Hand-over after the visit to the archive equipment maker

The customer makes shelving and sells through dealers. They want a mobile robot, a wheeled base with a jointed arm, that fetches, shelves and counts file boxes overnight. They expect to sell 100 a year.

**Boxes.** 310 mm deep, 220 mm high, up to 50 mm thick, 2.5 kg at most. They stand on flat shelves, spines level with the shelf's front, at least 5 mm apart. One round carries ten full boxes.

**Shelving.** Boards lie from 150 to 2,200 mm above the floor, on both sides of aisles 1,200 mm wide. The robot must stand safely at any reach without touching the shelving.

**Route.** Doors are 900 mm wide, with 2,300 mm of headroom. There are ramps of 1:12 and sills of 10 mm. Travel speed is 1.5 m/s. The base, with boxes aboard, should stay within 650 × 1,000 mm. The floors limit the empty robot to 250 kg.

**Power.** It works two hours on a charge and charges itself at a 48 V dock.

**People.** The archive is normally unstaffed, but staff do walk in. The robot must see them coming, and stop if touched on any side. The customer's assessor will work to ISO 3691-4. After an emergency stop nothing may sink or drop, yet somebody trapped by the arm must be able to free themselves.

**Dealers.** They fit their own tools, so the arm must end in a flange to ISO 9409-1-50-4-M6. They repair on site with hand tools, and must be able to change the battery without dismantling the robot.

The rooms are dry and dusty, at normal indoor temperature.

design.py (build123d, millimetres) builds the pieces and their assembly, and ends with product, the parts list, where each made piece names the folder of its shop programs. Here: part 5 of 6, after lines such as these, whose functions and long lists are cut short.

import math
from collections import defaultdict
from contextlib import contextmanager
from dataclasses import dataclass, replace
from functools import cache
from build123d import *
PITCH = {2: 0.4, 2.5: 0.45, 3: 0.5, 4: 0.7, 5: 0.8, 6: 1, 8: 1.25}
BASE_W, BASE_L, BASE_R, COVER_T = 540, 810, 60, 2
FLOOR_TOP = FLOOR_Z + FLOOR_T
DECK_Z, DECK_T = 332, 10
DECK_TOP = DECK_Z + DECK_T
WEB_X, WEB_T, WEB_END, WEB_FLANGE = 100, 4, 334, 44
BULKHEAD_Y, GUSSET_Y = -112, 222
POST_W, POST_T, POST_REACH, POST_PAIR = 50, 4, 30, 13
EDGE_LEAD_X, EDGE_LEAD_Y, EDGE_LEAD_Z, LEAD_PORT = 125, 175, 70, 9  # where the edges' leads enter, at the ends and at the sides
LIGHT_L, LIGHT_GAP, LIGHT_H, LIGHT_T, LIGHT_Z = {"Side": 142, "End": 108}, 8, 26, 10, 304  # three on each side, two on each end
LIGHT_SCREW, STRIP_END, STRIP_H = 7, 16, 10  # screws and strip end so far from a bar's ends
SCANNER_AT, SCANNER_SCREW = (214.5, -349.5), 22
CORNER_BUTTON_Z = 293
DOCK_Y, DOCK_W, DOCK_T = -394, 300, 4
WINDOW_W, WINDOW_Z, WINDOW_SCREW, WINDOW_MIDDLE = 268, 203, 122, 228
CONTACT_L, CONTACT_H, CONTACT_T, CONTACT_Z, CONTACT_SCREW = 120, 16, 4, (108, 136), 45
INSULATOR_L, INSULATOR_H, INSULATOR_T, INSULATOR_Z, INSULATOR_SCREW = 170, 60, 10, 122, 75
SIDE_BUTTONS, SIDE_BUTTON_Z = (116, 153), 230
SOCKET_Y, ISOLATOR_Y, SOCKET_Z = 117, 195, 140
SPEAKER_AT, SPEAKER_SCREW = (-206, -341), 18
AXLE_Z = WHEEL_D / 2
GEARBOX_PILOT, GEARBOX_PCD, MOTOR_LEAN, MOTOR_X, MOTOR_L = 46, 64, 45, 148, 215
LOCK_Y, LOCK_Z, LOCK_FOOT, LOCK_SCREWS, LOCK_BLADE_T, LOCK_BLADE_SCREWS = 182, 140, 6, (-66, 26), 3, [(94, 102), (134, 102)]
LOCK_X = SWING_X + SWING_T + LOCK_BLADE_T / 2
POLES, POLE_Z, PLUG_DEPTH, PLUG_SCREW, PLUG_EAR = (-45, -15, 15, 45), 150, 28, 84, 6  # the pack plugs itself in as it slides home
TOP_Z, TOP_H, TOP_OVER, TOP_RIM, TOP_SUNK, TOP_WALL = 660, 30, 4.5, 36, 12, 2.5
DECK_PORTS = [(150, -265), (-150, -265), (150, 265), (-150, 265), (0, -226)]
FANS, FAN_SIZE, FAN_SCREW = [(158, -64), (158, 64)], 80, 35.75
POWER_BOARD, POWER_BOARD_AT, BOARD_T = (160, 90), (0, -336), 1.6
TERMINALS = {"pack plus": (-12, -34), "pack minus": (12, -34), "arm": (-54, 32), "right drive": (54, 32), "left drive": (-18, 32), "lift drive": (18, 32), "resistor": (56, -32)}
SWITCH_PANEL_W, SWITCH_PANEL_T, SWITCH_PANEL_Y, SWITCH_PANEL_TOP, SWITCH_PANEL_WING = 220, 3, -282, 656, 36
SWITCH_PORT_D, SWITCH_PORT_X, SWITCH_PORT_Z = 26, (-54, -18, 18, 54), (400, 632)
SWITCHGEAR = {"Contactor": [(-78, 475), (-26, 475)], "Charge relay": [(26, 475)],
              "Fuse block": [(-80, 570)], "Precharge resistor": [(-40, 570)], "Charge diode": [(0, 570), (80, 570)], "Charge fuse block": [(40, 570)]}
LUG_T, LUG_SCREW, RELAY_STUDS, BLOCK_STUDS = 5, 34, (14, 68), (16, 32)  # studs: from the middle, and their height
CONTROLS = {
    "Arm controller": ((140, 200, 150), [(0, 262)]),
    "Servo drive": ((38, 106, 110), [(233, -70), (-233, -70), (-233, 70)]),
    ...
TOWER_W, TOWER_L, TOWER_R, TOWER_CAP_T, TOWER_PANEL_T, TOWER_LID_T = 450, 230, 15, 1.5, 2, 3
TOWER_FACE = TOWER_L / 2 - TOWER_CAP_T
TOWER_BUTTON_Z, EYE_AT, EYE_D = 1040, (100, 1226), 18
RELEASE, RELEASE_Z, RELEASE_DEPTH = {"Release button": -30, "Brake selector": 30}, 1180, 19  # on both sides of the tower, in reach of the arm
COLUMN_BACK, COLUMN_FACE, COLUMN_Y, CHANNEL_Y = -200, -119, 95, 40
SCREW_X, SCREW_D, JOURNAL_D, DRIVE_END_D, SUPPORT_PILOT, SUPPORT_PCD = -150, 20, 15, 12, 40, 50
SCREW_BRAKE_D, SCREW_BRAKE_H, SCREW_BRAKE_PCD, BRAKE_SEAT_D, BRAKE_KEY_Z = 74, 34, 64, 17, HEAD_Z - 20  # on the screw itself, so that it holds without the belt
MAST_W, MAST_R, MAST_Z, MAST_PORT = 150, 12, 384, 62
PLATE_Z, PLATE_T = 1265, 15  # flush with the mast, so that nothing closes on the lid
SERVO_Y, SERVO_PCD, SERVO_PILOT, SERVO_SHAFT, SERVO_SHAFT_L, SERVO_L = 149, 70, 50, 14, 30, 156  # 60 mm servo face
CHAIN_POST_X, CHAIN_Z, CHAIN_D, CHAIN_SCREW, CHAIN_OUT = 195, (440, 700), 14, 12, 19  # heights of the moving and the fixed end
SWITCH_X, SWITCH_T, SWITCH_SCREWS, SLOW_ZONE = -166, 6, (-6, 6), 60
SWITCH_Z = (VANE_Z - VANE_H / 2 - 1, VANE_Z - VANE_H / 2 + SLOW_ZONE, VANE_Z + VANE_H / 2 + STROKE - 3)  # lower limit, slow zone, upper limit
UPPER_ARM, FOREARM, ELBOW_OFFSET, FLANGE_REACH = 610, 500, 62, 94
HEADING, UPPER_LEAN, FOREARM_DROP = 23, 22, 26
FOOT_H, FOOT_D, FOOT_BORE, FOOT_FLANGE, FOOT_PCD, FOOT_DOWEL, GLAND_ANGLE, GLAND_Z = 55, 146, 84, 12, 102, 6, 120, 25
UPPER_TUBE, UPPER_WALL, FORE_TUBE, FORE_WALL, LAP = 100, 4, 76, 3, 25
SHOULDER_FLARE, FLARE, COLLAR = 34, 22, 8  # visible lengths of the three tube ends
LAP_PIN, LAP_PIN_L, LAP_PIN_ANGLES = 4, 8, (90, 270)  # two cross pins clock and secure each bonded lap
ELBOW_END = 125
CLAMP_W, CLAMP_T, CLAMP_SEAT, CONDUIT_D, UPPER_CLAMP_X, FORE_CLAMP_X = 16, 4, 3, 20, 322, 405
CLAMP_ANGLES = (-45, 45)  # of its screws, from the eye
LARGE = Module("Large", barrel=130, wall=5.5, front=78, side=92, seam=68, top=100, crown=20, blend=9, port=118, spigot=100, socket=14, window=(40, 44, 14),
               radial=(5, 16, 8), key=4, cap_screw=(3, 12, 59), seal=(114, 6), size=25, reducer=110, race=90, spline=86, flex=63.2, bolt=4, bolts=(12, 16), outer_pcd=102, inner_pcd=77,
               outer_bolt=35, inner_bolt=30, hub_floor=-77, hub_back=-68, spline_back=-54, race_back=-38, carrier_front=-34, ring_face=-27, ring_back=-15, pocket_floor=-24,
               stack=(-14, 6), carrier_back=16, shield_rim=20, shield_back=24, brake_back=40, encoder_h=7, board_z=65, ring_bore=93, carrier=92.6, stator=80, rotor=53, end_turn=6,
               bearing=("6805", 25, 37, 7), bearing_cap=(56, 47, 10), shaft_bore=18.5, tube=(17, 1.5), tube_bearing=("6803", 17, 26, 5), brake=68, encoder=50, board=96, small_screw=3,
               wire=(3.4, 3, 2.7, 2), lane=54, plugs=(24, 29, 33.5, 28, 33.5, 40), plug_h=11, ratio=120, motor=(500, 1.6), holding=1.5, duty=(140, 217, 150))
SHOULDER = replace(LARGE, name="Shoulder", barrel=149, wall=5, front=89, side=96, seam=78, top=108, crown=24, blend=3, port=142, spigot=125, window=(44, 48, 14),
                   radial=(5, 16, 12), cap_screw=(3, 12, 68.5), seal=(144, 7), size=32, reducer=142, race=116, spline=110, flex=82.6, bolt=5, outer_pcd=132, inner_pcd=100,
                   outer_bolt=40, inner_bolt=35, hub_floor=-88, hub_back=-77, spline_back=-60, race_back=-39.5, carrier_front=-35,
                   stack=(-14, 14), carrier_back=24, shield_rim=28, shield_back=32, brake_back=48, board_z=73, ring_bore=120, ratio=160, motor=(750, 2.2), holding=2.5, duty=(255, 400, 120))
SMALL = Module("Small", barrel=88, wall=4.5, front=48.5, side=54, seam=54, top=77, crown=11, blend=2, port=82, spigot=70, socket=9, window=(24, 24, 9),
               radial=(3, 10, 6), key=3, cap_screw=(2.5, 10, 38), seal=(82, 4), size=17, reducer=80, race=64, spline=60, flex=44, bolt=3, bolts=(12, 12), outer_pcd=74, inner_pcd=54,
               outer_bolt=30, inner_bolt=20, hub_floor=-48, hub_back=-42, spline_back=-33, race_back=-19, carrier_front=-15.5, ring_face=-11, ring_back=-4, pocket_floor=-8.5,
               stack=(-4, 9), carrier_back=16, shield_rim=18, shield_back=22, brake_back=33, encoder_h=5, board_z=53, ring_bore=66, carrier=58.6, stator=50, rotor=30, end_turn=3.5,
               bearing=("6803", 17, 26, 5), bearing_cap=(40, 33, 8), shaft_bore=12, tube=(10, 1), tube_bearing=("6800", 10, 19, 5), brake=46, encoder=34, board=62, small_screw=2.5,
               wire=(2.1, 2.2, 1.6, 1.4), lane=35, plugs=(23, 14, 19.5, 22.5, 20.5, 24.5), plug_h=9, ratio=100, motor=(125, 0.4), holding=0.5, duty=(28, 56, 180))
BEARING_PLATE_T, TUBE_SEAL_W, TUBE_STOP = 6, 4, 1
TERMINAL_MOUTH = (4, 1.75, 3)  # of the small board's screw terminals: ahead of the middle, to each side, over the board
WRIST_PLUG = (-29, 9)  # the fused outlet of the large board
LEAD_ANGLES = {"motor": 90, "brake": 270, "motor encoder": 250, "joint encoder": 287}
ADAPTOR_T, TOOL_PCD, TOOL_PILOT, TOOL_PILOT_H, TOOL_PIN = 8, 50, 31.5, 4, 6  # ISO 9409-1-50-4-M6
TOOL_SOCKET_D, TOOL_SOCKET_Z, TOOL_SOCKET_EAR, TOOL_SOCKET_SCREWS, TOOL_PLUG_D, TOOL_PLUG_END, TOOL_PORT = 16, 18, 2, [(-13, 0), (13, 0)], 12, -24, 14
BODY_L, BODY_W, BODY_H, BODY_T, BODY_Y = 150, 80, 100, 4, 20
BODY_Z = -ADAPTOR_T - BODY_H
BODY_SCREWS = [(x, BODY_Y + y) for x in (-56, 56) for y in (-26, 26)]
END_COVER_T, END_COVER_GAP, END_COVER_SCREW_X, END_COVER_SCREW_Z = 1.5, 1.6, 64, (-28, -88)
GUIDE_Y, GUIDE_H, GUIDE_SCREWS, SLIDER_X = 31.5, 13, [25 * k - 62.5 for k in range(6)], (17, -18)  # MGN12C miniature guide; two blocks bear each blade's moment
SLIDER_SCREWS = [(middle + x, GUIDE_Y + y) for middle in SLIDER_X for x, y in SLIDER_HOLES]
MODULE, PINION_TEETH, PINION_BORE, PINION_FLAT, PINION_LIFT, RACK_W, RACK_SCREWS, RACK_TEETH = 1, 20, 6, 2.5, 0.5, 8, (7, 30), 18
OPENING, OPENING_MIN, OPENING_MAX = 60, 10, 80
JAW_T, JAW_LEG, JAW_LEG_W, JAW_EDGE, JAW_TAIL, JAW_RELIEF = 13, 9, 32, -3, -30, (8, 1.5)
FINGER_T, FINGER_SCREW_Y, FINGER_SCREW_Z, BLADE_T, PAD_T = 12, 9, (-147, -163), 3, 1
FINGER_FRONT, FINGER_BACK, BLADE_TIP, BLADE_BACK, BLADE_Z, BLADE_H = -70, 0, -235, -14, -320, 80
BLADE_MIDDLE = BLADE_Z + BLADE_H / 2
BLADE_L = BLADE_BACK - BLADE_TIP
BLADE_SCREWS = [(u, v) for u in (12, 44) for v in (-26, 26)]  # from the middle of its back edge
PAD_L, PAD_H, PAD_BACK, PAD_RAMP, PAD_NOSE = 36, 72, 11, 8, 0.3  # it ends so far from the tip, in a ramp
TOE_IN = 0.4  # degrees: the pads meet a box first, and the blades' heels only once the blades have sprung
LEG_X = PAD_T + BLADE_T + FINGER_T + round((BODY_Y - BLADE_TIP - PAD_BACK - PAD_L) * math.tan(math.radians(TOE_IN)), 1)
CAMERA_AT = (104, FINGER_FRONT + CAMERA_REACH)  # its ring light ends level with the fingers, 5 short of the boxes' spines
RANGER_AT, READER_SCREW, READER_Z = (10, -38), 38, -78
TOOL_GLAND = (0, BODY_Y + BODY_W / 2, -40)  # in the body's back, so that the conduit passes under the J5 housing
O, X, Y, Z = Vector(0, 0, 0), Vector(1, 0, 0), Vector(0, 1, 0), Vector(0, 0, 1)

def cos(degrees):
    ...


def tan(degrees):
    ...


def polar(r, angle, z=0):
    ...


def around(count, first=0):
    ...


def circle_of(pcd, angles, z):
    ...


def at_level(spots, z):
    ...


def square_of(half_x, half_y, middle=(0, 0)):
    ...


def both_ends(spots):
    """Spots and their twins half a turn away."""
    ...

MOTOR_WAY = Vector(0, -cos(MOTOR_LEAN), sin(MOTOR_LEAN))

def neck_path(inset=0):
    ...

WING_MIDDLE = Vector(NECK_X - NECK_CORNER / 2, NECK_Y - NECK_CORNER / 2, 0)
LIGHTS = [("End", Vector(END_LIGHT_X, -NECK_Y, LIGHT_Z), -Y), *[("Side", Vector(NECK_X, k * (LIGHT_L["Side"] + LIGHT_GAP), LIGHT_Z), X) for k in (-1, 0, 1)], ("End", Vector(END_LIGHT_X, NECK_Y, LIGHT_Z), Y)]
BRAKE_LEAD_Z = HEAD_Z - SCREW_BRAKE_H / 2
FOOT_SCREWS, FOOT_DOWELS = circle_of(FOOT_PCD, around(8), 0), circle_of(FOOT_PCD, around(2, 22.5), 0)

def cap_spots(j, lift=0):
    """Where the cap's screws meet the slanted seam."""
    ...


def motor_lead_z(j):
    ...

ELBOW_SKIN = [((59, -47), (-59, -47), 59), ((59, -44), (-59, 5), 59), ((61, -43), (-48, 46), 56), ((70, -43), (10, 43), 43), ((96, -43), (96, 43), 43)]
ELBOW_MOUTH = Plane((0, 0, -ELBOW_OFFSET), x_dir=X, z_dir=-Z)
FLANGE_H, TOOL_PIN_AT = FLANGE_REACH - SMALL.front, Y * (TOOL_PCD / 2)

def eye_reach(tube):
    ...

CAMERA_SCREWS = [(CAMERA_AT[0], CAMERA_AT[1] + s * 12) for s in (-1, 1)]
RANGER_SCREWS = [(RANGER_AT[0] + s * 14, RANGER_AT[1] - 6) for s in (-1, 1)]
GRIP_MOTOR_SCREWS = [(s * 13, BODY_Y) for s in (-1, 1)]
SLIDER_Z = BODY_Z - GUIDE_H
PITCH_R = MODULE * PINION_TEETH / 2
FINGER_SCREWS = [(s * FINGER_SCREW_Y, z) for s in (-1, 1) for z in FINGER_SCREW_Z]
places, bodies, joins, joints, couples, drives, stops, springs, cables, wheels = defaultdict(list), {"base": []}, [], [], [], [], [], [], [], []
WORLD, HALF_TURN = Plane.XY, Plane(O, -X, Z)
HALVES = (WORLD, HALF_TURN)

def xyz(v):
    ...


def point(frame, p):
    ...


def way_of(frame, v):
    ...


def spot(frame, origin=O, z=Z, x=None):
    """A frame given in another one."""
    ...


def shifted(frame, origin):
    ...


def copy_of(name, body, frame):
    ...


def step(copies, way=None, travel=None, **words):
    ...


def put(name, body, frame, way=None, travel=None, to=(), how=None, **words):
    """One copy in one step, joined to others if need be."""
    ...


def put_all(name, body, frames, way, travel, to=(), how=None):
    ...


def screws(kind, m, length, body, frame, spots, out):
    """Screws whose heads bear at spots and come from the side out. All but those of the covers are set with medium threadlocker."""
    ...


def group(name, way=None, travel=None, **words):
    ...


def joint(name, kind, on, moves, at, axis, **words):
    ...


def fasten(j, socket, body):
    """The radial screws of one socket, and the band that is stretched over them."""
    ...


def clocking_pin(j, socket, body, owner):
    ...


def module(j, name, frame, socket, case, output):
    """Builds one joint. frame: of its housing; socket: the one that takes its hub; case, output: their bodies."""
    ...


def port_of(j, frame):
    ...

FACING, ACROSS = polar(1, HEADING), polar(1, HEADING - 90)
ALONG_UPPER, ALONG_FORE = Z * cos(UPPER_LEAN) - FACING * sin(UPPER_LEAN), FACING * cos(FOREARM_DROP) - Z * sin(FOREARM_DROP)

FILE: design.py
FOOT = Plane((0, 0, PLATE_Z + PLATE_T), X, Z)
WRIST = SMALL.front + SMALL.side
J1 = Plane(FOOT.origin + Z * (FOOT_H + SHOULDER.front), ACROSS, Z)
J2 = Plane(J1.origin + ACROSS * (SHOULDER.side + SHOULDER.front), ALONG_UPPER, ACROSS)
J3 = Plane(J2.origin + ALONG_UPPER * UPPER_ARM, -ALONG_UPPER, ACROSS)
ELBOW = Plane(J3.origin - ACROSS * (LARGE.front + ELBOW_OFFSET), ALONG_FORE, -ACROSS)
J4 = Plane(ELBOW.origin + ALONG_FORE * FOREARM, -ALONG_FORE, -ACROSS)
J5 = Plane(J4.origin + ACROSS * WRIST, -ACROSS, -FACING)
J6 = Plane(J5.origin + FACING * WRIST, -FACING, Z)
TOOL = Plane(J6.origin - Z * FLANGE_REACH, X, Z)
TRAVEL = 175
# name, size, housing's frame and body, hub's socket and body, whether the housing is what moves, axis, angle of the pose from the arm's upright zero
AXES = [("J1", SHOULDER, J1, "shoulder", shifted(FOOT, Z * FOOT_H), "lift", True, Z, HEADING),
        ("J2", SHOULDER, J2, "upper arm", port_of(SHOULDER, J1), "shoulder", True, ACROSS, UPPER_LEAN),
        ("J3", LARGE, J3, "upper arm", spot(ELBOW, ELBOW_MOUTH.origin, -Z, X), "forearm", False, ACROSS, -90 - UPPER_LEAN - FOREARM_DROP),
        ("J4", SMALL, J4, "forearm", port_of(SMALL, J5), "wrist 1", False, ACROSS, FOREARM_DROP),
        ("J5", SMALL, J5, "wrist 1", port_of(SMALL, J6), "wrist 2", False, FACING, 90),
        ("J6", SMALL, J6, "wrist 2", shifted(TOOL, Z * FLANGE_H), "tool", False, Z, -HEADING)]
UPPER_CLAMP, FORE_CLAMP = spot(J2, X * UPPER_CLAMP_X, X, -Z), spot(ELBOW, X * FORE_CLAMP_X, -X, -Z)


def axis_module(k, way):
    name, j, frame, case, socket, output, case_moves, axis, pose = AXES[k]
    with group(name, way, 40):
        winding, magnets, wave, flex, spline = module(j, name, frame, socket, case, output)
    joint(name, "hinge", *((output, case) if case_moves else (case, output)), point(frame, Z * j.race_back), axis, range=[-TRAVEL - pose, TRAVEL - pose])
    joint(f"{name} rotor", "hinge", case, f"{name} rotor", frame.origin, axis)
    couples.append({"follows": f"{name} rotor", "drive": name, "ratio": (j.ratio + 1) * (-1 if case_moves else 1), "between": [wave, flex if case_moves else spline], "unit": True})
    rated, peak, speed = j.duty
    drives.append({"joint": name, "by": [winding, magnets], "rated": rated, "peak": peak, "speed": speed, "brake": True})


def clamp(link, body, frame, tube):
    put(f"{link} clamp", body, frame, way_of(frame, Y), 70)
    for angle in CLAMP_ANGLES:
        out = polar(1, 90 + angle)
        screws("Cap", 3, 6, body, frame, [out * (tube / 2 + CLAMP_SEAT)], out)


def lap_pins(body, frame, d, owner):
    """The cross pins of one bonded lap, in the plane of frame; they are pressed into owner while the glue is wet, to just under the diameter d."""
    for angle in LAP_PIN_ANGLES:
        out = polar(1, angle)
        put(f"Dowel {LAP_PIN}x{LAP_PIN_L}", body, spot(frame, out * (d / 2 - 0.2 - LAP_PIN_L), out), way_of(frame, out), LAP_PIN_L + 3, [owner], "press")


def arm():
    plate = put("Arm plate", "lift", shifted(WORLD, Z * PLATE_Z), Z, 30)
    screws("Sunk", 8, 35, "lift", FOOT, at_level(square_of(MAST_PORT, MAST_PORT), 0), Z)
    put_all("Dowel 6x20", "lift", [shifted(FOOT, p - Z * 10) for p in FOOT_DOWELS], Z, 20, [plate], "press")
    put("Foot", "lift", FOOT, Z, 30)
    screws("Cap", 6, 25, "lift", FOOT, [p + Z * FOOT_FLANGE for p in FOOT_SCREWS], Z)
    put("Conduit gland", "lift", spot(FOOT, polar(FOOT_D / 2, GLAND_ANGLE, GLAND_Z), polar(1, GLAND_ANGLE), Z), polar(1, GLAND_ANGLE), 20)
    with group("shoulder", Z, 40):  # joined on the bench, where a driver reaches the screws under J2
        for k in (0, 1):
            axis_module(k, AXES[k][2].z_dir)
        fasten(SHOULDER, AXES[1][4], "shoulder")
    fasten(SHOULDER, AXES[0][4], "lift")
    low, high = port_of(SHOULDER, J2), port_of(LARGE, J3)
    with group("upper link", ALONG_UPPER, 40):
        tube = put("Upper tube", "upper arm", shifted(low, Z * SHOULDER_FLARE))
        clamp("Upper", "upper arm", UPPER_CLAMP, UPPER_TUBE)
        for j, socket, flare in ((SHOULDER, low, SHOULDER_FLARE), (LARGE, high, FLARE)):
            end = put(f"{j.name} tube end", "upper arm", socket, -socket.z_dir, 40, [tube], "glue")
            clocking_pin(j, socket, "upper arm", end)
            lap_pins("upper arm", shifted(socket, Z * (flare + LAP / 2)), UPPER_TUBE, end)
    fasten(SHOULDER, low, "upper arm")
    axis_module(2, ALONG_UPPER)
    fasten(LARGE, high, "upper arm")
    far = port_of(SMALL, J4)
    with group("forearm link", -ACROSS, 40):
        elbow = put("Elbow", "forearm", ELBOW)
        tube = put("Forearm tube", "forearm", shifted(far, Z * COLLAR), ALONG_FORE, 40, [elbow], "glue")
        clamp("Forearm", "forearm", FORE_CLAMP, FORE_TUBE)
        end = put("Small tube end", "forearm", far, ALONG_FORE, 40, [tube], "glue")
        clocking_pin(SMALL, far, "forearm", end)
        lap_pins("forearm", shifted(far, Z * (COLLAR + LAP / 2)), FORE_TUBE, end)
        lap_pins("forearm", spot(ELBOW, X * (ELBOW_END - LAP / 2), X, Y), 2 * ELBOW_SKIN[-1][2], elbow)
    fasten(LARGE, AXES[2][4], "forearm")
    axis_module(3, ALONG_FORE)
    fasten(SMALL, far, "forearm")
    for k in (4, 5):
        axis_module(k, -AXES[k][2].x_dir)
        fasten(SMALL, AXES[k - 1][4], AXES[k - 1][5])


def gripper():
    centre = shifted(TOOL, Y * BODY_Y)
    with group("gripper", -Z, 30):
        put("Tool flange", "tool", TOOL)
        step([copy_of("Tool socket", "tool", TOOL), copy_of("Tool plug", "tool", TOOL)], Z, 80)
        screws("Cap", 3, 8, "tool", TOOL, at_level(TOOL_SOCKET_SCREWS, TOOL_SOCKET_Z + TOOL_SOCKET_EAR), Z)
        with group("adaptor", -Z, 35):
            plate = put("Adaptor", "tool", TOOL)
            put("Dowel 6x14", "tool", shifted(TOOL, TOOL_PIN_AT - Z * ADAPTOR_T), Z, 20, [plate], "press")
        screws("Sunk", 6, 16, "tool", TOOL, circle_of(TOOL_PCD, around(4, 45), -ADAPTOR_T), -Z)
        with group("gripper body", -Z, 40):
            tube = put("Gripper body", "tool", TOOL)
            for p in at_level(BODY_SCREWS, -ADAPTOR_T - BODY_T):
                put("Clinch nut M5", "tool", spot(TOOL, p, -Z), None, None, [tube], "press", path=[[0, 0, -5], [math.copysign(30, p.X), 0, 0]])
            at = shifted(centre, Z * (BODY_Z + BODY_T))
            with group("gripper drive", path=[[0, 0, 19], [110, 0, 0]]):
                motor, shaft = copy_of("Gripper motor", "tool", at), copy_of("Gripper motor shaft", "pinion", at)
                step([motor, shaft])
            screws("Sunk", 3, 8, "tool", TOOL, at_level(GRIP_MOTOR_SCREWS, BODY_Z), -Z)
            racks = []
            for s, side in ((1, "right"), (-1, "left")):
                body, at = f"{side} jaw", spot(centre, (s * OPENING / 2, 0, SLIDER_Z), Z, X * s)
                rail = spot(centre, (0, s * GUIDE_Y, BODY_Z), Z, X * s)
                put("Guide rail", "tool", rail, -Z, 15)
                screws("Cap", 3, 8, "tool", rail, [(x, 0, -3.5) for x in GUIDE_SCREWS], -Z)
                with group(body, X * s, 140):
                    put("Jaw" if s > 0 else "Left jaw", body, at)
                    racks.append(put("Rack", body, at, Z, 15))
                    screws("Cap", 3, 20, body, at, [(x, PITCH_R - MODULE + RACK_W / 2, -JAW_T) for x in RACK_SCREWS], -Z)
                    for x in SLIDER_X:
                        put("Slider", body, shifted(rail, X * (OPENING / 2 + x)), Z, 15)
                    screws("Cap", 3, 16, body, at, at_level(SLIDER_SCREWS, -JAW_T), -Z)
            pinion = put("Pinion", "pinion", spot(centre, Z * (SLIDER_Z + PINION_LIFT), Z, Y), -Z, 50, [shaft], "glue")
            for s, side in ((1, "right"), (-1, "left")):
                body, out = f"{side} jaw", X * s
                leg = spot(centre, out * (OPENING / 2 + LEG_X), Z, polar(1, -s * TOE_IN))
                blade = spot(leg, out * (-FINGER_T - BLADE_T) + (0, BLADE_BACK - BODY_Y, BLADE_MIDDLE), out, -Y)
                with group(f"{side} finger", -Z, 30):
                    put("Finger", body, shifted(leg, (-FINGER_T * (s > 0), -BODY_Y, 0)))
                    steel = put("Plain blade", body, blade, -blade.z_dir, 20)
                    screws("Button", 4, 10, body, blade, at_level(BLADE_SCREWS, 0), -Z)
                    put("Pad", body, spot(blade, X * (BLADE_L - PAD_BACK), -Z, X), -blade.z_dir, 15, [steel], "glue")
                screws("Cap", 4, 20, body, leg, [(s * JAW_LEG, y, z) for y, z in FINGER_SCREWS], out)
            covers = []
            for s in (1, -1):
                at = spot(centre, X * (s * BODY_L / 2), Z, X * s)
                covers.append(put("End cover", "tool", at, X * s, 30))
                put("Lead bush", "tool", spot(at, (END_COVER_GAP + END_COVER_T, 0, TOOL_GLAND[2]), X), X * s, 10, covers[-1:], "glue")
            for s in (1, -1):
                screws("Button", 3, 5, "tool", centre, [(k * END_COVER_SCREW_X, s * (BODY_W / 2 + END_COVER_T), z) for k in (-1, 1) for z in END_COVER_SCREW_Z], Y * s)
            front = shifted(centre, (0, -BODY_W / 2, READER_Z))
            put("Tag reader", "tool", front, -Y, 20)
            screws("Button", 4, 20, "tool", front, [(s * READER_SCREW, -16, 0) for s in (-1, 1)], -Y)
        screws("Cap", 5, 16, "tool", TOOL, at_level(BODY_SCREWS, 0), Z)
        put("Camera", "tool", shifted(TOOL, (*CAMERA_AT, -ADAPTOR_T)), -Y, 70)
        put("Range sensor", "tool", shifted(TOOL, (*RANGER_AT, -ADAPTOR_T)), -Y, 50)
        screws("Cap", 3, 12, "tool", TOOL, at_level(CAMERA_SCREWS + RANGER_SCREWS, 0), Z)
        put("Conduit gland", "tool", spot(TOOL, TOOL_GLAND, Y, X), Y, 15)
    fasten(SMALL, AXES[5][4], "tool")
    shut, wide = (OPENING_MIN - OPENING) / 2, (OPENING_MAX - OPENING) / 2
    joint("grip", "slide", "tool", "right jaw", point(centre, (OPENING / 2, GUIDE_Y, SLIDER_Z)), X, range=[shut, wide])
    joint("pinion", "hinge", "tool", "pinion", point(centre, Z * BODY_Z), Z)
    joint("left jaw", "slide", "tool", "left jaw", point(centre, (-OPENING / 2, -GUIDE_Y, SLIDER_Z)), X, range=[-wide, -shut])
    per_degree = math.radians(PITCH_R)
    couples.extend([{"follows": "pinion", "drive": "grip", "ratio": -1 / per_degree, "between": [pinion, racks[0]]},
                    {"follows": "left jaw", "drive": "pinion", "ratio": per_degree, "between": [racks[1], pinion]}])
    stops.extend([{"joint": "grip", "at": wide, "between": ["Jaw-1", covers[0]]}, {"joint": "grip", "at": shut, "between": [racks[0], covers[1]]}])
    drives.append({"joint": "grip", "by": [motor, shaft], "rated": 200, "peak": 240, "speed": 40, "brake": True})  # 2 N m on a pitch radius of 10 is 100 N on each pad; its driver limits the current


def joint_caps():
    """The caps stay off until every lead is threaded and connected: through each wire tube the bus plug first, then the power cores."""
    for _, j, frame, case, *_ in AXES:
        put(f"{j.name} cap", case, frame, frame.z_dir, 45)
        put_all(f"Cap screw M{j.cap_screw[0]}x{j.cap_screw[1]}", case, [spot(frame, p) for p in cap_spots(j, 5)], frame.z_dir, 60)


# ---------------------------------------------------------------- cables

BLACK, RED, GREY, BLUE, YELLOW = "black rubber", "red plastic", "grey plastic", "blue plastic", "yellow plastic"
PAIR, CORE, TWIN = (RED, BLACK), 1.8, 2.4  # 0.5 mm2 cores for buttons, fans and lamps; a twin lead for each channel of a stop button
BEND = 3.3  # in diameters
# Single cores: 7 mm is 16 mm2 and 5 mm is 6 mm2 (pack and charging); in the arm, with FEP insulation, 3.4 is 4 mm2, 2.7 is 2.5 mm2, 2.1 is 1.5 mm2 and 1.6 is 0.75 mm2.
# The red leads between the boxed controls are twins: 8 mm of 4 mm2, 7 mm of 2.5 mm2, 5 mm of 0.75 mm2. Plugs are drawn on the boards only


def run(body, frame, d, *corners):
    """Points and directions along straight runs whose corners are rounded."""
    points = [point(frame, c) for c in corners]
    ways = [(b - a).normalized() for a, b in zip(points, points[1:])]
    marks = [(points[0], ways[0])]
    for corner, a, b in zip(points[1:], ways, ways[1:]):
        half = a.get_angle(b) / 2
        if half > 0.5:
            lead_in, middle = BEND * d * tan(half), corner + (b - a).normalized() * (BEND * d * (1 / cos(half) - 1))
            marks += [(corner - a * lead_in, a), (middle, (a + b).normalized()), (corner + b * lead_in, b)]
    marks.append((points[-1], ways[-1]))
    return [[body, xyz(p), xyz(w)] for k, (p, w) in enumerate(marks) if k == 0 or (p - marks[k - 1][0]).length > 0.6]


def mark(body, frame, p, way):
    return [[body, xyz(point(frame, p)), xyz(way_of(frame, way).normalized())]]


def backward(marks):
    return [[body, p, [-c for c in w]] for body, p, w in marks[::-1]]


def cable(d, finish, *runs):
    """A sheathed cable, or two single cores side by side if there are two finishes."""
    marks = [m for marks in runs for m in marks]
    if isinstance(finish, str):
        cables.append({"d": d, "finish": finish, "through": marks})
    else:
        for s, colour in zip((-1, 1), finish):
            cable(d, colour, [[body, xyz(Vector(p) + Vector(1, 1, 1) * (0.4 * s * d)), way] for body, p, way in marks])


def board_plugs(j):
    """Where the leads meet the drive board: (x, y) of each socket."""
    power_port, power_tube, bus_port, bus_tube, motor, signal = j.plugs
    spots = {"power port": (power_port, 0), "power tube": (power_tube, 180), "bus port": (bus_port, -24), "bus tube": (bus_tube, 218),
             **{name: (motor if name == "motor" else signal, angle) for name, angle in LEAD_ANGLES.items()}}
    return {**{name: tuple(polar(*at))[:2] for name, at in spots.items()}, "wrist": WRIST_PLUG}


CHAINED = {"plus": (RED, "power", 20), "minus": (BLACK, "power", 140), "bus": (BLUE, "bus", 260)}  # colour, socket, and where each lies in a wire tube


def lane_of(j, core):
    """A core's diameter and its place in the bundle of three."""
    return j.wire[core == "bus"], polar(0.6 * max(j.wire[:2]) + 0.1, CHAINED[core][2])


def terminal_mouth(name, lane):
    """Where a power core's ferrule enters its screw terminal on the small board."""
    ahead, aside, up = TERMINAL_MOUTH
    return board_plugs(SMALL)[name][0] + ahead, math.copysign(aside, lane.X), SMALL.board_z + BOARD_T + up


def via_tube(k, core, size=None):
    """From a joint's board down its wire tube, as far as the tube's rear end; size: the module whose wires they are, if not its own."""
    _, j, frame, case, *_ = AXES[k]
    (d, lane), kind, top = lane_of(size or j, core), CHAINED[core][1], j.board_z + BOARD_T + j.plug_h
    x, y = board_plugs(j)["wrist" if size and kind == "power" else kind + " tube"]
    y, u, crest = y + lane.X * (kind == "power"), -lane.Y if j is SMALL else lane.Y, top + BEND * d + 1
    start = [terminal_mouth("power tube", lane)] if j is SMALL and kind == "power" else [(x, y, top), (x, y, crest)]
    return run(case, frame, d, *start, (u, lane.X, start[-1][2]), (u, lane.X, j.brake_back))


def via_port(k, core):
    """From a joint's board down beside the motor, and out of its side port."""
    _, j, frame, case, *_ = AXES[k]
    (d, lane), kind, top = lane_of(j, core), CHAINED[core][1], j.board_z + BOARD_T + j.plug_h
    (x, y), crest = board_plugs(j)[kind + " port"], top + BEND * d + 1
    if kind == "bus":  # it passes between the motor and the power cores
        edge, r = Vector(x, y).normalized() * j.lane, j.lane - d - 0.2
        drop = [(x, y, top), (x, y, crest), (edge.X, edge.Y, crest), (edge.X, edge.Y, j.brake_back + 4), (r, lane.X, j.carrier_back + 4)]
    else:
        r, start = j.lane, [terminal_mouth("power port", lane)] if j is SMALL else [(x, lane.X, top), (x, lane.X, crest)]
        drop = [*start, (r, lane.X, start[-1][2])]
    return run(case, frame, d, *drop, (r, lane.X, lane.Y), (j.side + 12, lane.X, lane.Y))


CHAIN_LANES = {"plus": -6.5, "minus": -3, "bus": 0.5, "tool": 5}  # side by side in the drag chain

def arm_cables():
    for core, (finish, *_) in CHAINED.items():
        (big, lane), x, y = lane_of(LARGE, core), MAST_W / 2 + CHAIN_OUT, CHAIN_LANES[core]
        cable(big, finish, run("lift", WORLD, big, (x, y, CHAIN_Z[0] + 10), (x, y, MAST_Z - 16), lane + Z * (MAST_Z - 16), lane + Z * (PLATE_Z + FOOT_H)), backward(via_tube(0, core)))
        cable(big, finish, via_port(0, core), backward(via_tube(1, core)))
        cable(big, finish, via_port(1, core), backward(via_port(2, core)))
        small, lane = lane_of(SMALL, core)
        bend = run("forearm", ELBOW, small, (-lane.Y, lane.X, -ELBOW_OFFSET - 10), (-lane.Y, lane.X, lane.Y), (ELBOW_END, lane.X, lane.Y))
        cable(small, finish, via_tube(2, core, SMALL), bend, backward(via_port(3, core)))
        for k in (3, 4):
            cable(small, finish, via_tube(k, core), backward(via_port(k + 1, core)))
        cable(small, finish, via_tube(5, core), run("tool", TOOL, small, lane + Z * FLANGE_H, lane + Z * (TOOL_SOCKET_Z + 8)))
    low, outlet = BODY_Z + BODY_T + 12, BODY_Z + BODY_T + 60  # the gripper's own lead lies in a loop, which lets its body down far enough to unplug it
    cable(5, BLACK, run("tool", TOOL, 5, Z * TOOL_PLUG_END, Z * low, (-44, 0, low), (-44, BODY_Y, outlet), (-16, BODY_Y, outlet)))
    for _, j, frame, case, *_ in AXES:
        plugs, top = board_plugs(j), j.board_z + BOARD_T + j.plug_h
        starts = {"motor": (j.stator / 2 - 2.2, motor_lead_z(j)), "brake": (j.brake / 2, j.brake_back - 6),
                  "motor encoder": (j.encoder / 2, j.brake_back + j.encoder_h / 2), "joint encoder": (j.encoder / 2, j.bearing_plate + BEARING_PLATE_T + j.encoder_h / 2)}
        for name, (r, z) in starts.items():
            d, at = j.wire[2 if name == "motor" else 3], spot(frame, O, Z, polar(1, LEAD_ANGLES[name]))
            crest, plug = top + BEND * d + 2, math.hypot(*plugs[name])
            for u, v, _ in [polar(0.58 * d, a) for a in around(3, 30)] if name == "motor" else [O]:  # the motor has a core for each phase
                cable(d, YELLOW if name == "motor" else GREY, run(case, at, d, (r, u, z + v), (j.lane - v, u, z + v), (j.lane - v, u, crest - v), (plug + v, u, crest - v), (plug + v, u, top)))


def tool_cables():
    """The conduit, and the leads of camera, range sensor and tag reader that come out of it."""
    out, mouth = polar(1, GLAND_ANGLE), FOOT_D / 2 + 14
    x, y = MAST_W / 2 + CHAIN_OUT, CHAIN_LANES["tool"]
    cable(5, GREY, run("lift", WORLD, 5, (x, y, CHAIN_Z[0] + 10), (x, y, MAST_Z - 18), (20, 30, MAST_Z - 18), (20, 30, MAST_Z + 200), (0, 18, PLATE_Z - 40), out * 18 + Z * (PLATE_Z - 10),
                       out * 18 + FOOT.origin + Z * GLAND_Z, out * mouth + FOOT.origin + Z * GLAND_Z))
    upper, fore, gland = eye_reach(UPPER_TUBE), eye_reach(FORE_TUBE), Vector(TOOL_GLAND)
    cable(CONDUIT_D, BLACK,
          mark("lift", FOOT, out * mouth + Z * GLAND_Z, out), mark("lift", FOOT, out * (mouth + 20) + Z * GLAND_Z, out),
          mark("lift", FOOT, polar(200, 146, GLAND_Z + 8), polar(1, 220)),
          mark("upper arm", J2, (70, 160, -40), (0.45, -0.1, 1)), mark("upper arm", J2, (165, 100, 62), (1, -0.6, 0.45)),
          mark("upper arm", J2, (UPPER_CLAMP_X - 68, upper, 80), (1, 0, 0)),
          mark("upper arm", J2, (UPPER_CLAMP_X, upper, 12), -Z), mark("upper arm", J2, (UPPER_CLAMP_X, upper, -12), -Z),
          mark("upper arm", J2, (295, 130, -200), (-0.1, 0.5, -1)), mark("upper arm", J2, (430, 180, -315), (1, -0.1, -0.1)),
          mark("forearm", ELBOW, (-88, 25, 95), (0.3, -0.9, -0.4)), mark("forearm", ELBOW, (20, -80, 25), (1, -0.1, -0.2)),
          mark("forearm", ELBOW, (FORE_CLAMP_X - 12, -fore, 0), X), mark("forearm", ELBOW, (FORE_CLAMP_X + 12, -fore, 0), X),
          mark("wrist 1", TOOL, (-95, 95, 150), (0.7, 0.65, -0.3)), mark("wrist 2", TOOL, (-10, 170, 35), (0.25, 0, -1)),
          mark("tool", TOOL, gland + Y * 40, -Y), mark("tool", TOOL, gland + Y * 14, -Y))
    (_, gy, gz), (cx, cy), (rx, ry), side, behind = TOOL_GLAND, CAMERA_AT, RANGER_AT, -BODY_L / 2 - 16, BODY_Y + 22
    cable(4, BLACK, run("tool", TOOL, 4, (2, gy + 12, gz), (2, behind, gz), (30, behind, gz), (56, BODY_Y, gz), (cx, BODY_Y, gz), (cx, cy + 22, gz)))
    for z, ends in ((gz + 1.6, [(side, ry, -20), (rx - 22, ry, -20)]), (gz - 1.6, [(side, -30, READER_Z + 14), (-48, -30, READER_Z + 14)])):
        cable(3, GREY, run("tool", TOOL, 3, (-2, gy + 12, z), (-2, behind, z), (-30, behind, z), (-56, BODY_Y, z), (side, BODY_Y, z), *ends))


def base_cables():
    used, levels = defaultdict(int), []

    def socket(name, k=0):
        """The next free socket on top of a boxed control."""
        (_, length, h), spots = CONTROLS[name]
        n, rows = used[name, k], max(int((length - 20) // 11), 1)
        used[name, k] += 1
        return Vector(spots[k][0] + (-6, 6, -18, 18)[n // rows], spots[k][1] + 11 * (n % rows - (rows - 1) / 2), DECK_TOP + h)

    def terminal(name):
        return Vector(*TERMINALS[name], DECK_TOP + 10 + BOARD_T + 14) + Vector(*POWER_BOARD_AT)

    def studs(name, k=0):
        """The lower and the upper stud of a piece of switchgear."""
        (x, z), (reach, h) = SWITCHGEAR[name][k], RELAY_STUDS if name in ("Contactor", "Charge relay") else BLOCK_STUDS
        return [Vector(x, SWITCH_PANEL_Y - h, z + s * reach) for s in (-1, 1)]

    def port(k, angle, r=13):
        return Vector(*DECK_PORTS[k]) + polar(r, angle)

    def over(start, end):
        """Corners up from start, round the tower or the switch panel if need be, and down to end."""
        levels.append(530 + (len(levels) * 37) % 120)
        z, side = levels[-1], 1 if start.X + end.X >= 0 else -1
        zone = [0 if abs(p.Y) < 125 else math.copysign(1, p.Y) for p in (start, end)]
        if 0 in zone:
            side = math.copysign(1, (start, end)[zone.index(0)].X)
        lane = side * (226 + len(levels) % 4 * 7)
        turns = [(lane, 150 * k, z) for k in zone if k] if zone[0] != zone[1] else []
        way = [(start.X, start.Y, z), *turns, (end.X, end.Y, z)]
        first, last = ([(math.copysign(135, p[0]), -205, z)] * (p[1] < -215 and abs(p[0]) > 125 and q[0] * math.copysign(1, p[0]) < 100) for p, q in (way[:2], way[:-3:-1]))
        return [way[0], *first, *turns, *last, way[-1], end]

    def link(d, finish, start, end):
        cable(d, finish, run("base", WORLD, d, start, *over(start, end)))

    def riser(d, finish, below, hole, end):
        """From the base, by the corners below, up through a port in the deck."""
        cable(d, finish, run("base", WORLD, d, *below, (hole.X, hole.Y, Vector(below[-1]).Z), *over(hole, end)))

    def lead(d, finish, *corners):
        cable(d, finish, run("base", WORLD, d, *corners))

    def loop(d, a, b):
        """Corners from a to b, in front of the switchgear."""
        front = SWITCH_PANEL_Y - RELAY_STUDS[1] - BEND * d - 3
        return [a, (a.X, front, a.Z), (b.X, front, b.Z), b]

    def rear(row, k, y, u=0, v=0):
        """A point behind one of the switch panel's ports."""
        return Vector(SWITCH_PORT_X[k] + u, y, SWITCH_PORT_Z[row] + v)

    def from_board(d, name, end):
        """Up from a socket of the power board, and back through the port above it."""
        start, z = terminal(name), SWITCH_PORT_Z[0] + (7 if name == "resistor" else -4)
        lead(d, RED, start, (start.X, start.Y, z), (start.X, -175, z), *over(Vector(start.X, -175), end))

    safety, nav, vision = (lambda: socket("Safety controller")), (lambda: socket("Computer", 1)), (lambda: socket("Computer", 0))
    pack, pole, x, drop = BULKHEAD_Y - WEB_T - PLUG_DEPTH, FLOOR_TOP + POLE_Z, BASE_W / 2, DECK_PORTS[4][1]
    fuse, first, second, precharge, charge_fuse = studs("Fuse block"), studs("Contactor"), studs("Contactor", 1), studs("Precharge resistor"), studs("Charge fuse block")
    dock_relay, dock_diode, side_diode = studs("Charge relay"), studs("Charge diode"), studs("Charge diode", 1)
    control_fuse, side_fuse = ((a + b) / 2 + Y * 8 for a, b in (fuse, charge_fuse))
    lead(7, RED, *loop(7, fuse[1], rear(1, 0, drop)), (0, drop, 400), (0, drop, pole), (POLES[3], pack - 30, pole), (POLES[3], pack, pole))
    for d, start, end in ((7, fuse[0], first[1]), (7, first[0], second[1]), (3, precharge[0], second[1]), (3, precharge[1], second[0]),
                          (5, dock_relay[1], dock_diode[0]), (5, dock_diode[1], charge_fuse[0]), (3.4, side_diode[1], side_fuse)):
        lead(d, RED, *loop(d, start, end))
    lead(7, RED, *loop(7, second[0], O)[:2], terminal("pack plus"))
    minus, back = terminal("pack minus"), rear(0, 2, drop - 12, -6, 2)
    lead(7, BLACK, minus, (minus.X, minus.Y, back.Z), back, (back.X, back.Y, pole - 10), (POLES[0], pack - 30, pole), (POLES[0], pack, pole))
    back, switch = rear(1, 0, -190, -7, 3), Vector(x - 30, ISOLATOR_Y, SOCKET_Z + 10)
    lead(4, RED, *loop(4, control_fuse, back), (226, -150, back.Z), (226, 150, back.Z), port(2, 235) + Z * back.Z, port(2, 235) + Z * 226, switch + (0, -3, 76), switch - Y * 3)
    riser(4, RED, [switch + Y * 3, switch + (0, 3, 86)], port(2, 330), socket("Converter"))
    riser(4, BLACK, [(POLES[0], pack, pole + 8), (POLES[0], pack - 16, pole + 8), (POLES[0], pack - 40, 250)], port(4, 120), socket("Converter"))
    for k, (low, high) in enumerate((first, second, dock_relay)):  # four cores each: the coil and the mirror contact
        back = rear(0, k, -165, 6, 4)
        lead(4, GREY, *loop(4, (low + high) / 2 + (math.copysign(17, low.X), 12, 0), back), *over(back, safety()))
    riser(3, BLUE, [(0, pack, pole), (0, pack - 20, pole), (0, pack - 40, 236)], port(4, 160), nav())  # the pack's CAN
    riser(4, BLUE, [(0, DOCK_Y + DOCK_T + 25, WINDOW_MIDDLE)], port(4, 200), nav())
    low, high = (Vector(0, DOCK_Y - INSULATOR_T, z) for z in CONTACT_Z)  # soldered to the backs of the contacts
    lead(5, BLACK, low, (0, -345, low.Z), (POLES[1], -180, pole), (POLES[1], pack, pole))
    back = rear(0, 2, drop, 0, 7)
    lead(5, RED, *loop(5, dock_relay[0], back), (back.X, drop, high.Z), (0, -360, high.Z), high)
    lead(5, RED, *loop(5, charge_fuse[1], rear(1, 2, drop + 13)), (8, drop + 13, 400), (8, drop + 13, pole + 8), (POLES[2], pack - 20, pole), (POLES[2], pack, pole))
    inlet = [[(x - 32, SOCKET_Y + u, SOCKET_Z + 3), (x - 48, SOCKET_Y + u, SOCKET_Z + 3), (x - 48, SOCKET_Y + u, pole - 5 + u), (x - 48, -192, pole - 5 + u)] for u in (-4, 0)]
    hole, back = port(0, 200), rear(0, 3, drop, -7, 2)
    lead(3.4, RED, *loop(3.4, side_diode[0], back), (125, drop, back.Z), hole + Z * back.Z, hole + Z * (pole - 9), *inlet[0][::-1])
    lead(3.4, BLACK, *inlet[1], (POLES[1], -192, pole - 5), (POLES[1], pack, pole - 5))
    riser(CORE, PAIR, [(u, SOCKET_Y + 5, z) for u, z in ((x - 32, SOCKET_Z - 3), (x - 48, SOCKET_Z - 3), (x - 48, 216))], port(2, 290, 17), safety())  # the socket's pilot contacts
    for y, hole in zip(SIDE_BUTTONS, (port(2, 270), port(2, 20))):
        riser(CORE, PAIR, [(x - 36, y, SIDE_BUTTON_Z), (190, y, SIDE_BUTTON_Z), (190, 215, SIDE_BUTTON_Z + 14)], hole, safety())
    riser(CORE, PAIR, [Vector(*SPEAKER_AT, 225) + polar(16, 45), Vector(*SPEAKER_AT, 225) + polar(40, 45)], port(1, 150), nav())
    motor_end = Vector(MOTOR_X, 0, AXLE_Z) + MOTOR_WAY * MOTOR_L
    for k, (half, side, s) in enumerate(zip(HALVES, ("right", "left"), (1, -1))):
        hole = port(k, 90, 9)
        cable(7, YELLOW, mark(f"{side} swing arm", WORLD, (s * MOTOR_X, motor_end.Y, motor_end.Z), MOTOR_WAY),
              run("base", WORLD, 7, (s * 182, -205, 292), hole + Z * 292, *over(hole, socket("Servo drive", k))))
        hole = port(k, 90 + s * 45, 15)  # the safety encoder's lead; both hang in a bow, for the arm's swing
        cable(4, GREY, mark(f"{side} swing arm", WORLD, (s * (MOTOR_X - 14), motor_end.Y, motor_end.Z), MOTOR_WAY), run("base", WORLD, 4, (s * 168, -205, 292), hole + Z * 292, *over(hole, safety())))
        riser(CORE, PAIR, [(s * (LOCK_X - 30), LOCK_Y, z) for z in (LOCK_Z + 26, 240)], port(2 + k, 0, 0), safety())
        riser(4, BLUE, [point(half, Vector(*SCANNER_AT, CORNER_BUTTON_Z) + polar(50, 135))], port(3 * k, 225 + 180 * k, 14.14), safety())
        link(TWIN, PAIR, point(half, WING_MIDDLE - polar(40, 45) + Z * (CORNER_BUTTON_Z + 10)), safety())
        # each edge's lead has a plug behind its cover
        riser(CORE, PAIR, [(s * u, EDGE_LEAD_Y, z) for u, z in ((x - 5, EDGE_LEAD_Z), (x - 24, EDGE_LEAD_Z), (x - 24, 248))], port(2 + k, 90 + s * 110), safety())
        riser(CORE, PAIR, [(EDGE_LEAD_X, s * v, z) for v, z in ((BASE_L / 2 - 5 * (s > 0), EDGE_LEAD_Z), (362, EDGE_LEAD_Z), (362, 240))], port(1 + s, 180 - s * 15, 17), safety())
    for k, name in enumerate(("right drive", "left drive", "lift drive")):
        from_board(7, name, socket("Servo drive", k))
        for d, finish, start in ((5, RED, socket("Reserve battery")), (3, BLUE, nav()), (4, GREY, safety()), (4, GREY, safety())):  # 24 V, CAN, and both channels of safe stop 1 and of safe torque off
            link(d, finish, start, socket("Servo drive", k))
    lane = [Vector(x, y, LIGHT_Z + 3.5) for x, y in both_ends(neck_path(11))]
    strips = [[point(half, middle - way * 3 + Z.cross(way) * (s * (LIGHT_L[kind] / 2 - STRIP_END - 6)) + Z * 3.5) for s in (-1, 1)] + [way_of(half, way)] for half in HALVES for kind, middle, way in LIGHTS]
    for (_, a, u), (b, _, v) in zip(strips, strips[1:]):  # the light bars are chained, from the rear round by the right
        lead(CORE, PAIR, a, a - u * 8, *([lane.pop(0), lane.pop(0)] if u.dot(v) < 0.5 else []), b - v * 8, b)
    riser(CORE, PAIR, [strips[0][0]], port(4, 250, 16), socket("Converter"))
    from_board(8, "arm", socket("Arm controller"))
    from_board(5, "resistor", socket("Braking resistor"))
    link(4, GREY, Vector(SCREW_X + 14, SERVO_Y, DECK_Z + SERVO_L), safety())
    link(7, YELLOW, Vector(SCREW_X, SERVO_Y, DECK_Z + SERVO_L), socket("Servo drive", 2))
    for source, end in (("Reserve battery", safety()), ("Converter", nav()), ("Converter", vision()), ("Converter", socket("Router")), ("Reserve battery", socket("Arm controller"))):
        link(5, RED, socket(source), end)
    for end in (nav(), vision(), safety(), socket("Arm controller")):
        link(4, BLUE, socket("Router"), end)
    link(3, BLUE, socket("Inertial sensor"), nav())
    for d, finish in ((4, GREY), (5, RED)):  # safe stop, and the switched 24 V of the arm's brakes
        link(d, finish, safety(), socket("Arm controller"))
    link(7, RED, socket("Converter"), socket("Reserve battery"))

    def from_tower(d, finish, corners, end):
        """Out of the tower's open side, at the height of the last corner."""
        last = Vector(corners[-1])
        lane = math.copysign(238, last.X)
        cable(d, finish, run("base", WORLD, d, *corners, (lane, last.Y, last.Z), (lane, math.copysign(160, end.Y), last.Z), (end.X, end.Y, last.Z), end))

    from_tower(TWIN, PAIR, [(TOWER_W / 2 - 38, -10, TOWER_BUTTON_Z), (TOWER_W / 2 - 38, -70, TOWER_BUTTON_Z), (TOWER_W / 2 - 38, -70, 600)], safety())
    from_tower(3, GREY, [(EYE_AT[0], TOWER_FACE - 38, EYE_AT[1]), (EYE_AT[0], 55, EYE_AT[1]), (170, 55, EYE_AT[1]), (170, 55, 590)], vision())
    behind = COLUMN_BACK - 11
    from_tower(4, GREY, [(SCREW_X - SCREW_BRAKE_D / 2, 0, BRAKE_LEAD_Z), (behind, 0, BRAKE_LEAD_Z), (behind, 0, 610)], safety())
    for z in SWITCH_Z:
        y = -COLUMN_Y - SWITCH_T / 2
        from_tower(2.5, GREY, [(SWITCH_X - 12, y, z), *[(SWITCH_X - 26, y, level) for level in (z, 580) if z > TOP_Z]], safety())
    for half in HALVES:
        for name, y in RELEASE.items():
            top = point(half, (TOWER_W / 2 - RELEASE_DEPTH + 2.5, -y, RELEASE_Z - 10))
            from_tower(4, GREY, [top, (top.X, top.Y, 620 + top.Y / 6)], safety())
            if name == "Release button":  # its third contact switches the reserve battery on
                from_tower(CORE, PAIR, [top + (0, 7, 2), (top.X, top.Y + 7, 640)], socket("Reserve battery"))
    for k, (x, y) in enumerate(FANS):
        from_tower(CORE, PAIR, [(x + 35, y - 35, DECK_TOP + 25), (x + 35, y - 35, 490 + 8 * k)], socket("Converter"))
    fixed = CHAIN_POST_X - POST_T - CHAIN_OUT
    for core, y in CHAIN_LANES.items():
        d, finish, end = (lane_of(LARGE, core)[0], CHAINED[core][0], socket("Arm controller")) if core in CHAINED else (5, GREY, vision())
        z = 525 + 2 * y
        cable(d, finish, run("base", WORLD, d, (fixed, y, CHAIN_Z[1] + 10), (fixed, y, z), (fixed, 60, z), (236, 90, z), (236, 160, z), (end.X, end.Y, z), end))
    moving = MAST_W / 2 + CHAIN_OUT
    cable(CHAIN_D, "black plastic",
          mark("base", WORLD, (fixed, 0, CHAIN_Z[1] + 12), Z), mark("base", WORLD, (fixed, 0, CHAIN_Z[1] + 40), Z),
          mark("base", WORLD, ((fixed + moving) / 2, 0, CHAIN_Z[1] + 40 + (fixed - moving) / 2), -X), mark("base", WORLD, (moving, 0, CHAIN_Z[1] + 40), -Z),
          mark("lift", WORLD, (moving, 0, CHAIN_Z[0] + 12), -Z))


# ---------------------------------------------------------------- pieces

ALU, SHEET_ALU, PROFILE, CASTING = "aluminium 6061-T6", "aluminium 5052-H32", "aluminium 6063-T6", "aluminium A356"
STEEL, SHEET_STEEL, TURNING_STEEL, STAINLESS = "mild steel S235", "steel DC01", "free-cutting steel 11SMnPb30", "stainless steel 304"
WHITE, WHITE_ABS, CREAM, DARK, ORANGE = "#e9e7e2 paint", "#e9e7e2 plastic", "#e4d9bb paint", "#1c1d20 paint", "#ee7418 paint"
ZINC, ANODISED, BLACK_ALU = "zinc steel", "anodised aluminium", "black anodised"

# folder, material, finish
MADE = {
    "Floor": ("floor", STEEL, DARK),
    "Web": ("web", STEEL, DARK),
    "Bulkhead": ("bulkhead", STEEL, DARK),
    "Gusset": ("gusset", STEEL, DARK),
    "Castor bracket": ("castor_bracket", STEEL, DARK),
    "Cover post": ("cover_post", STEEL, DARK),
    "Dock plate": ("dock_plate", STEEL, DARK),
    "Clevis": ("clevis", STEEL, DARK),
    "Spring post": ("spring_post", STEEL, DARK),
    "Spring cap": ("spring_cap", TURNING_STEEL, ZINC),
    "Swing arm": ("swing_arm", STEEL, DARK),
    "Left swing arm": ("left_swing_arm", STEEL, DARK),
    "Pivot boss": ("pivot_boss", STEEL, DARK),
    "Pivot pin": ("pivot_pin", "steel C45", "blackened steel"),
    "Wheel spring": ("wheel_spring", "spring steel", "blackened steel"),
    "Rear cover": ("rear_cover", SHEET_ALU, WHITE),
    "Right cover": ("right_cover", SHEET_ALU, WHITE),
    "Left cover": ("left_cover", SHEET_ALU, WHITE),
    "Battery door": ("battery_door", SHEET_ALU, WHITE),
    "Kick plate": ("kick_plate", SHEET_ALU, DARK),
    "Ledge": ("ledge", SHEET_STEEL, WHITE),
    "Neck": ("neck", SHEET_STEEL, WHITE),
    "Light bar": ("light_bar", "acrylic", "#2fe89a plastic"),
    "Window": ("window", "acrylic", "black plastic"),
    "Insulator": ("insulator", "acetal (POM)", "black plastic"),
    "Charging contact": ("contact", "copper", "nickel"),
    "Deck": ("deck", ALU, ANODISED),
    "Power board": ("power_board", "FR4", "green plastic"),
    "Cabinet post": ("cabinet_post", STEEL, ZINC),
    "Cabinet side": ("cabinet_side", SHEET_STEEL, WHITE),
    "Cabinet door": ("cabinet_door", SHEET_STEEL, WHITE),
    "Cabinet top": ("cabinet_top", "ABS", WHITE_ABS),
    "Brow": ("brow", "ABS", WHITE_ABS),
    "Right brow corner": ("right_brow_corner", "PA12", WHITE_ABS),
    "Left brow corner": ("left_brow_corner", "PA12", WHITE_ABS),
    "Tower front": ("tower_front", SHEET_STEEL, WHITE),
    "Tower rear": ("tower_rear", SHEET_STEEL, WHITE),
    "Tray ledge": ("tray_ledge", SHEET_STEEL, WHITE),
    "Tower right": ("tower_right", SHEET_STEEL, WHITE),
    "Tower left": ("tower_left", SHEET_STEEL, WHITE),
    "Vent mat": ("vent_mat", "foam", "black foam"),
    "Tower lid": ("tower_lid", SHEET_ALU, WHITE),
    "Bin tray": ("bin_tray", SHEET_ALU, CREAM),
    "Bin hood": ("bin_hood", SHEET_ALU, WHITE),
    "Divider": ("divider", "ABS", "#e4d9bb plastic"),
    "Sill": ("sill", "rubber NBR", "#e4d9bb rubber"),
    "Right cheek": ("right_cheek", "ABS", WHITE_ABS),
    "Left cheek": ("left_cheek", "ABS", WHITE_ABS),
    "Column": ("column", PROFILE, ANODISED),
    "Mast": ("mast", PROFILE, ANODISED),
    "Carriage": ("carriage", ALU, ANODISED),
    "Nut bracket": ("nut_bracket", ALU, ANODISED),
    "Head plate": ("head_plate", ALU, ANODISED),
    "Arm plate": ("arm_plate", ALU, BLACK_ALU),
    "Chain post": ("chain_post", STEEL, ZINC),
    "Servo plate": ("servo_plate", STEEL, ZINC),
    "Belt guard": ("belt_guard", "PA12", "#1c1d20 plastic"),
    "Foot": ("foot", ALU, BLACK_ALU),
    "Shoulder housing": ("shoulder_housing", CASTING, ORANGE),
    "Shoulder cap": ("shoulder_cap", "ABS", "#1c1d20 plastic"),
    "Shoulder gasket": ("shoulder_gasket", "foam", "black foam"),
    "Shoulder hub": ("shoulder_hub", "aluminium 7075-T6", ANODISED),
    "Shoulder wire tube": ("shoulder_wire_tube", STAINLESS, "stainless steel"),
    "Shoulder motor carrier": ("shoulder_carrier", ALU, "aluminium"),
    "Shoulder rotor shaft": ("shoulder_rotor_shaft", "alloy steel 42CrMo4", "steel"),
    "Shoulder band": ("shoulder_band", "rubber EPDM", BLACK),
    "Shoulder tube end": ("shoulder_tube_end", ALU, ORANGE),
    "Large housing": ("large_housing", CASTING, ORANGE),
    "Large cap": ("large_cap", "ABS", "#1c1d20 plastic"),
    "Large gasket": ("large_gasket", "foam", "black foam"),
    "Large hub": ("large_hub", "aluminium 7075-T6", ANODISED),
    "Large wire tube": ("large_wire_tube", STAINLESS, "stainless steel"),
    "Large motor carrier": ("large_carrier", ALU, "aluminium"),
    "Large rotor shaft": ("large_rotor_shaft", "alloy steel 42CrMo4", "steel"),
    "Large end shield": ("large_shield", ALU, "aluminium"),
    "Large bearing plate": ("large_bearing_plate", ALU, "aluminium"),
    "Large drive board": ("large_drive_board", "FR4", "green plastic"),
    "Large band": ("large_band", "rubber EPDM", BLACK),
    "Large tube end": ("large_tube_end", ALU, ORANGE),
    "Small housing": ("small_housing", CASTING, ORANGE),
    "Small cap": ("small_cap", "ABS", "#1c1d20 plastic"),
    "Small gasket": ("small_gasket", "foam", "black foam"),
    "Small hub": ("small_hub", "aluminium 7075-T6", ANODISED),
    "Small wire tube": ("small_wire_tube", STAINLESS, "stainless steel"),
    "Small motor carrier": ("small_carrier", ALU, "aluminium"),
    "Small rotor shaft": ("small_rotor_shaft", "alloy steel 42CrMo4", "steel"),
    "Small end shield": ("small_shield", ALU, "aluminium"),
    "Small bearing plate": ("small_bearing_plate", ALU, "aluminium"),
    "Small drive board": ("small_drive_board", "FR4", "green plastic"),
    "Small band": ("small_band", "rubber EPDM", BLACK),
    "Small tube end": ("small_tube_end", ALU, ORANGE),
    "Upper tube": ("upper_tube", ALU, ORANGE),
    "Forearm tube": ("forearm_tube", ALU, ORANGE),
    "Elbow": ("elbow", CASTING, ORANGE),
    "Tool flange": ("tool_flange", ALU, BLACK_ALU),
    "Upper clamp": ("upper_clamp", "PA12", "#1c1d20 plastic"),
    "Forearm clamp": ("forearm_clamp", "PA12", "#1c1d20 plastic"),
    "Adaptor": ("adaptor", ALU, ANODISED),
    "Gripper body": ("gripper_body", PROFILE, BLACK_ALU),
    "End cover": ("end_cover", SHEET_ALU, DARK),
    "Pinion": ("pinion", "steel C45", "blackened steel"),
    "Rack": ("rack", "steel C45", "blackened steel"),
    "Jaw": ("jaw", ALU, BLACK_ALU),
    "Finger": ("finger", ALU, ANODISED),
    "Plain blade": ("plain_blade", STAINLESS, "stainless steel"),
    "Pad": ("pad", "rubber NBR", "#e8e8e8 rubber"),
    "Spring seat": ("spring_seat", STEEL, DARK),
    "Lock blade": ("lock_blade", STAINLESS, "stainless steel"),
    "End light bar": ("end_light_bar", "acrylic", "#2fe89a plastic"),
    "Switch panel": ("switch_panel", STEEL, ZINC),
    "Left jaw": ("left_jaw", ALU, BLACK_ALU),
    "Switch vane": ("switch_vane", SHEET_STEEL, ZINC),
    "Large bearing cap": ("large_bearing_cap", ALU, "aluminium"),
    "Small bearing cap": ("small_bearing_cap", ALU, "aluminium"),
    "Shoulder distance sleeve": ("shoulder_distance_sleeve", TURNING_STEEL, "steel"),
    "Large distance sleeve": ("large_distance_sleeve", TURNING_STEEL, "steel"),
    "Small distance sleeve": ("small_distance_sleeve", TURNING_STEEL, "steel"),
}


def thread(d, start, way, length, male=False, pitch=None):
    return {"male": male, "d": d, "pitch": pitch or PITCH[d], "from": xyz(start), "to": xyz(Vector(start) + way * length)}


def taps(d, spots, way, length):
    return [thread(d, p, way, length) for p in spots]


def unit(what, material, finish, grams, threads=()):
    return {"bought": what, "material": material, "finish": finish, "grams": grams, **({"threads": list(threads)} if threads else {})}
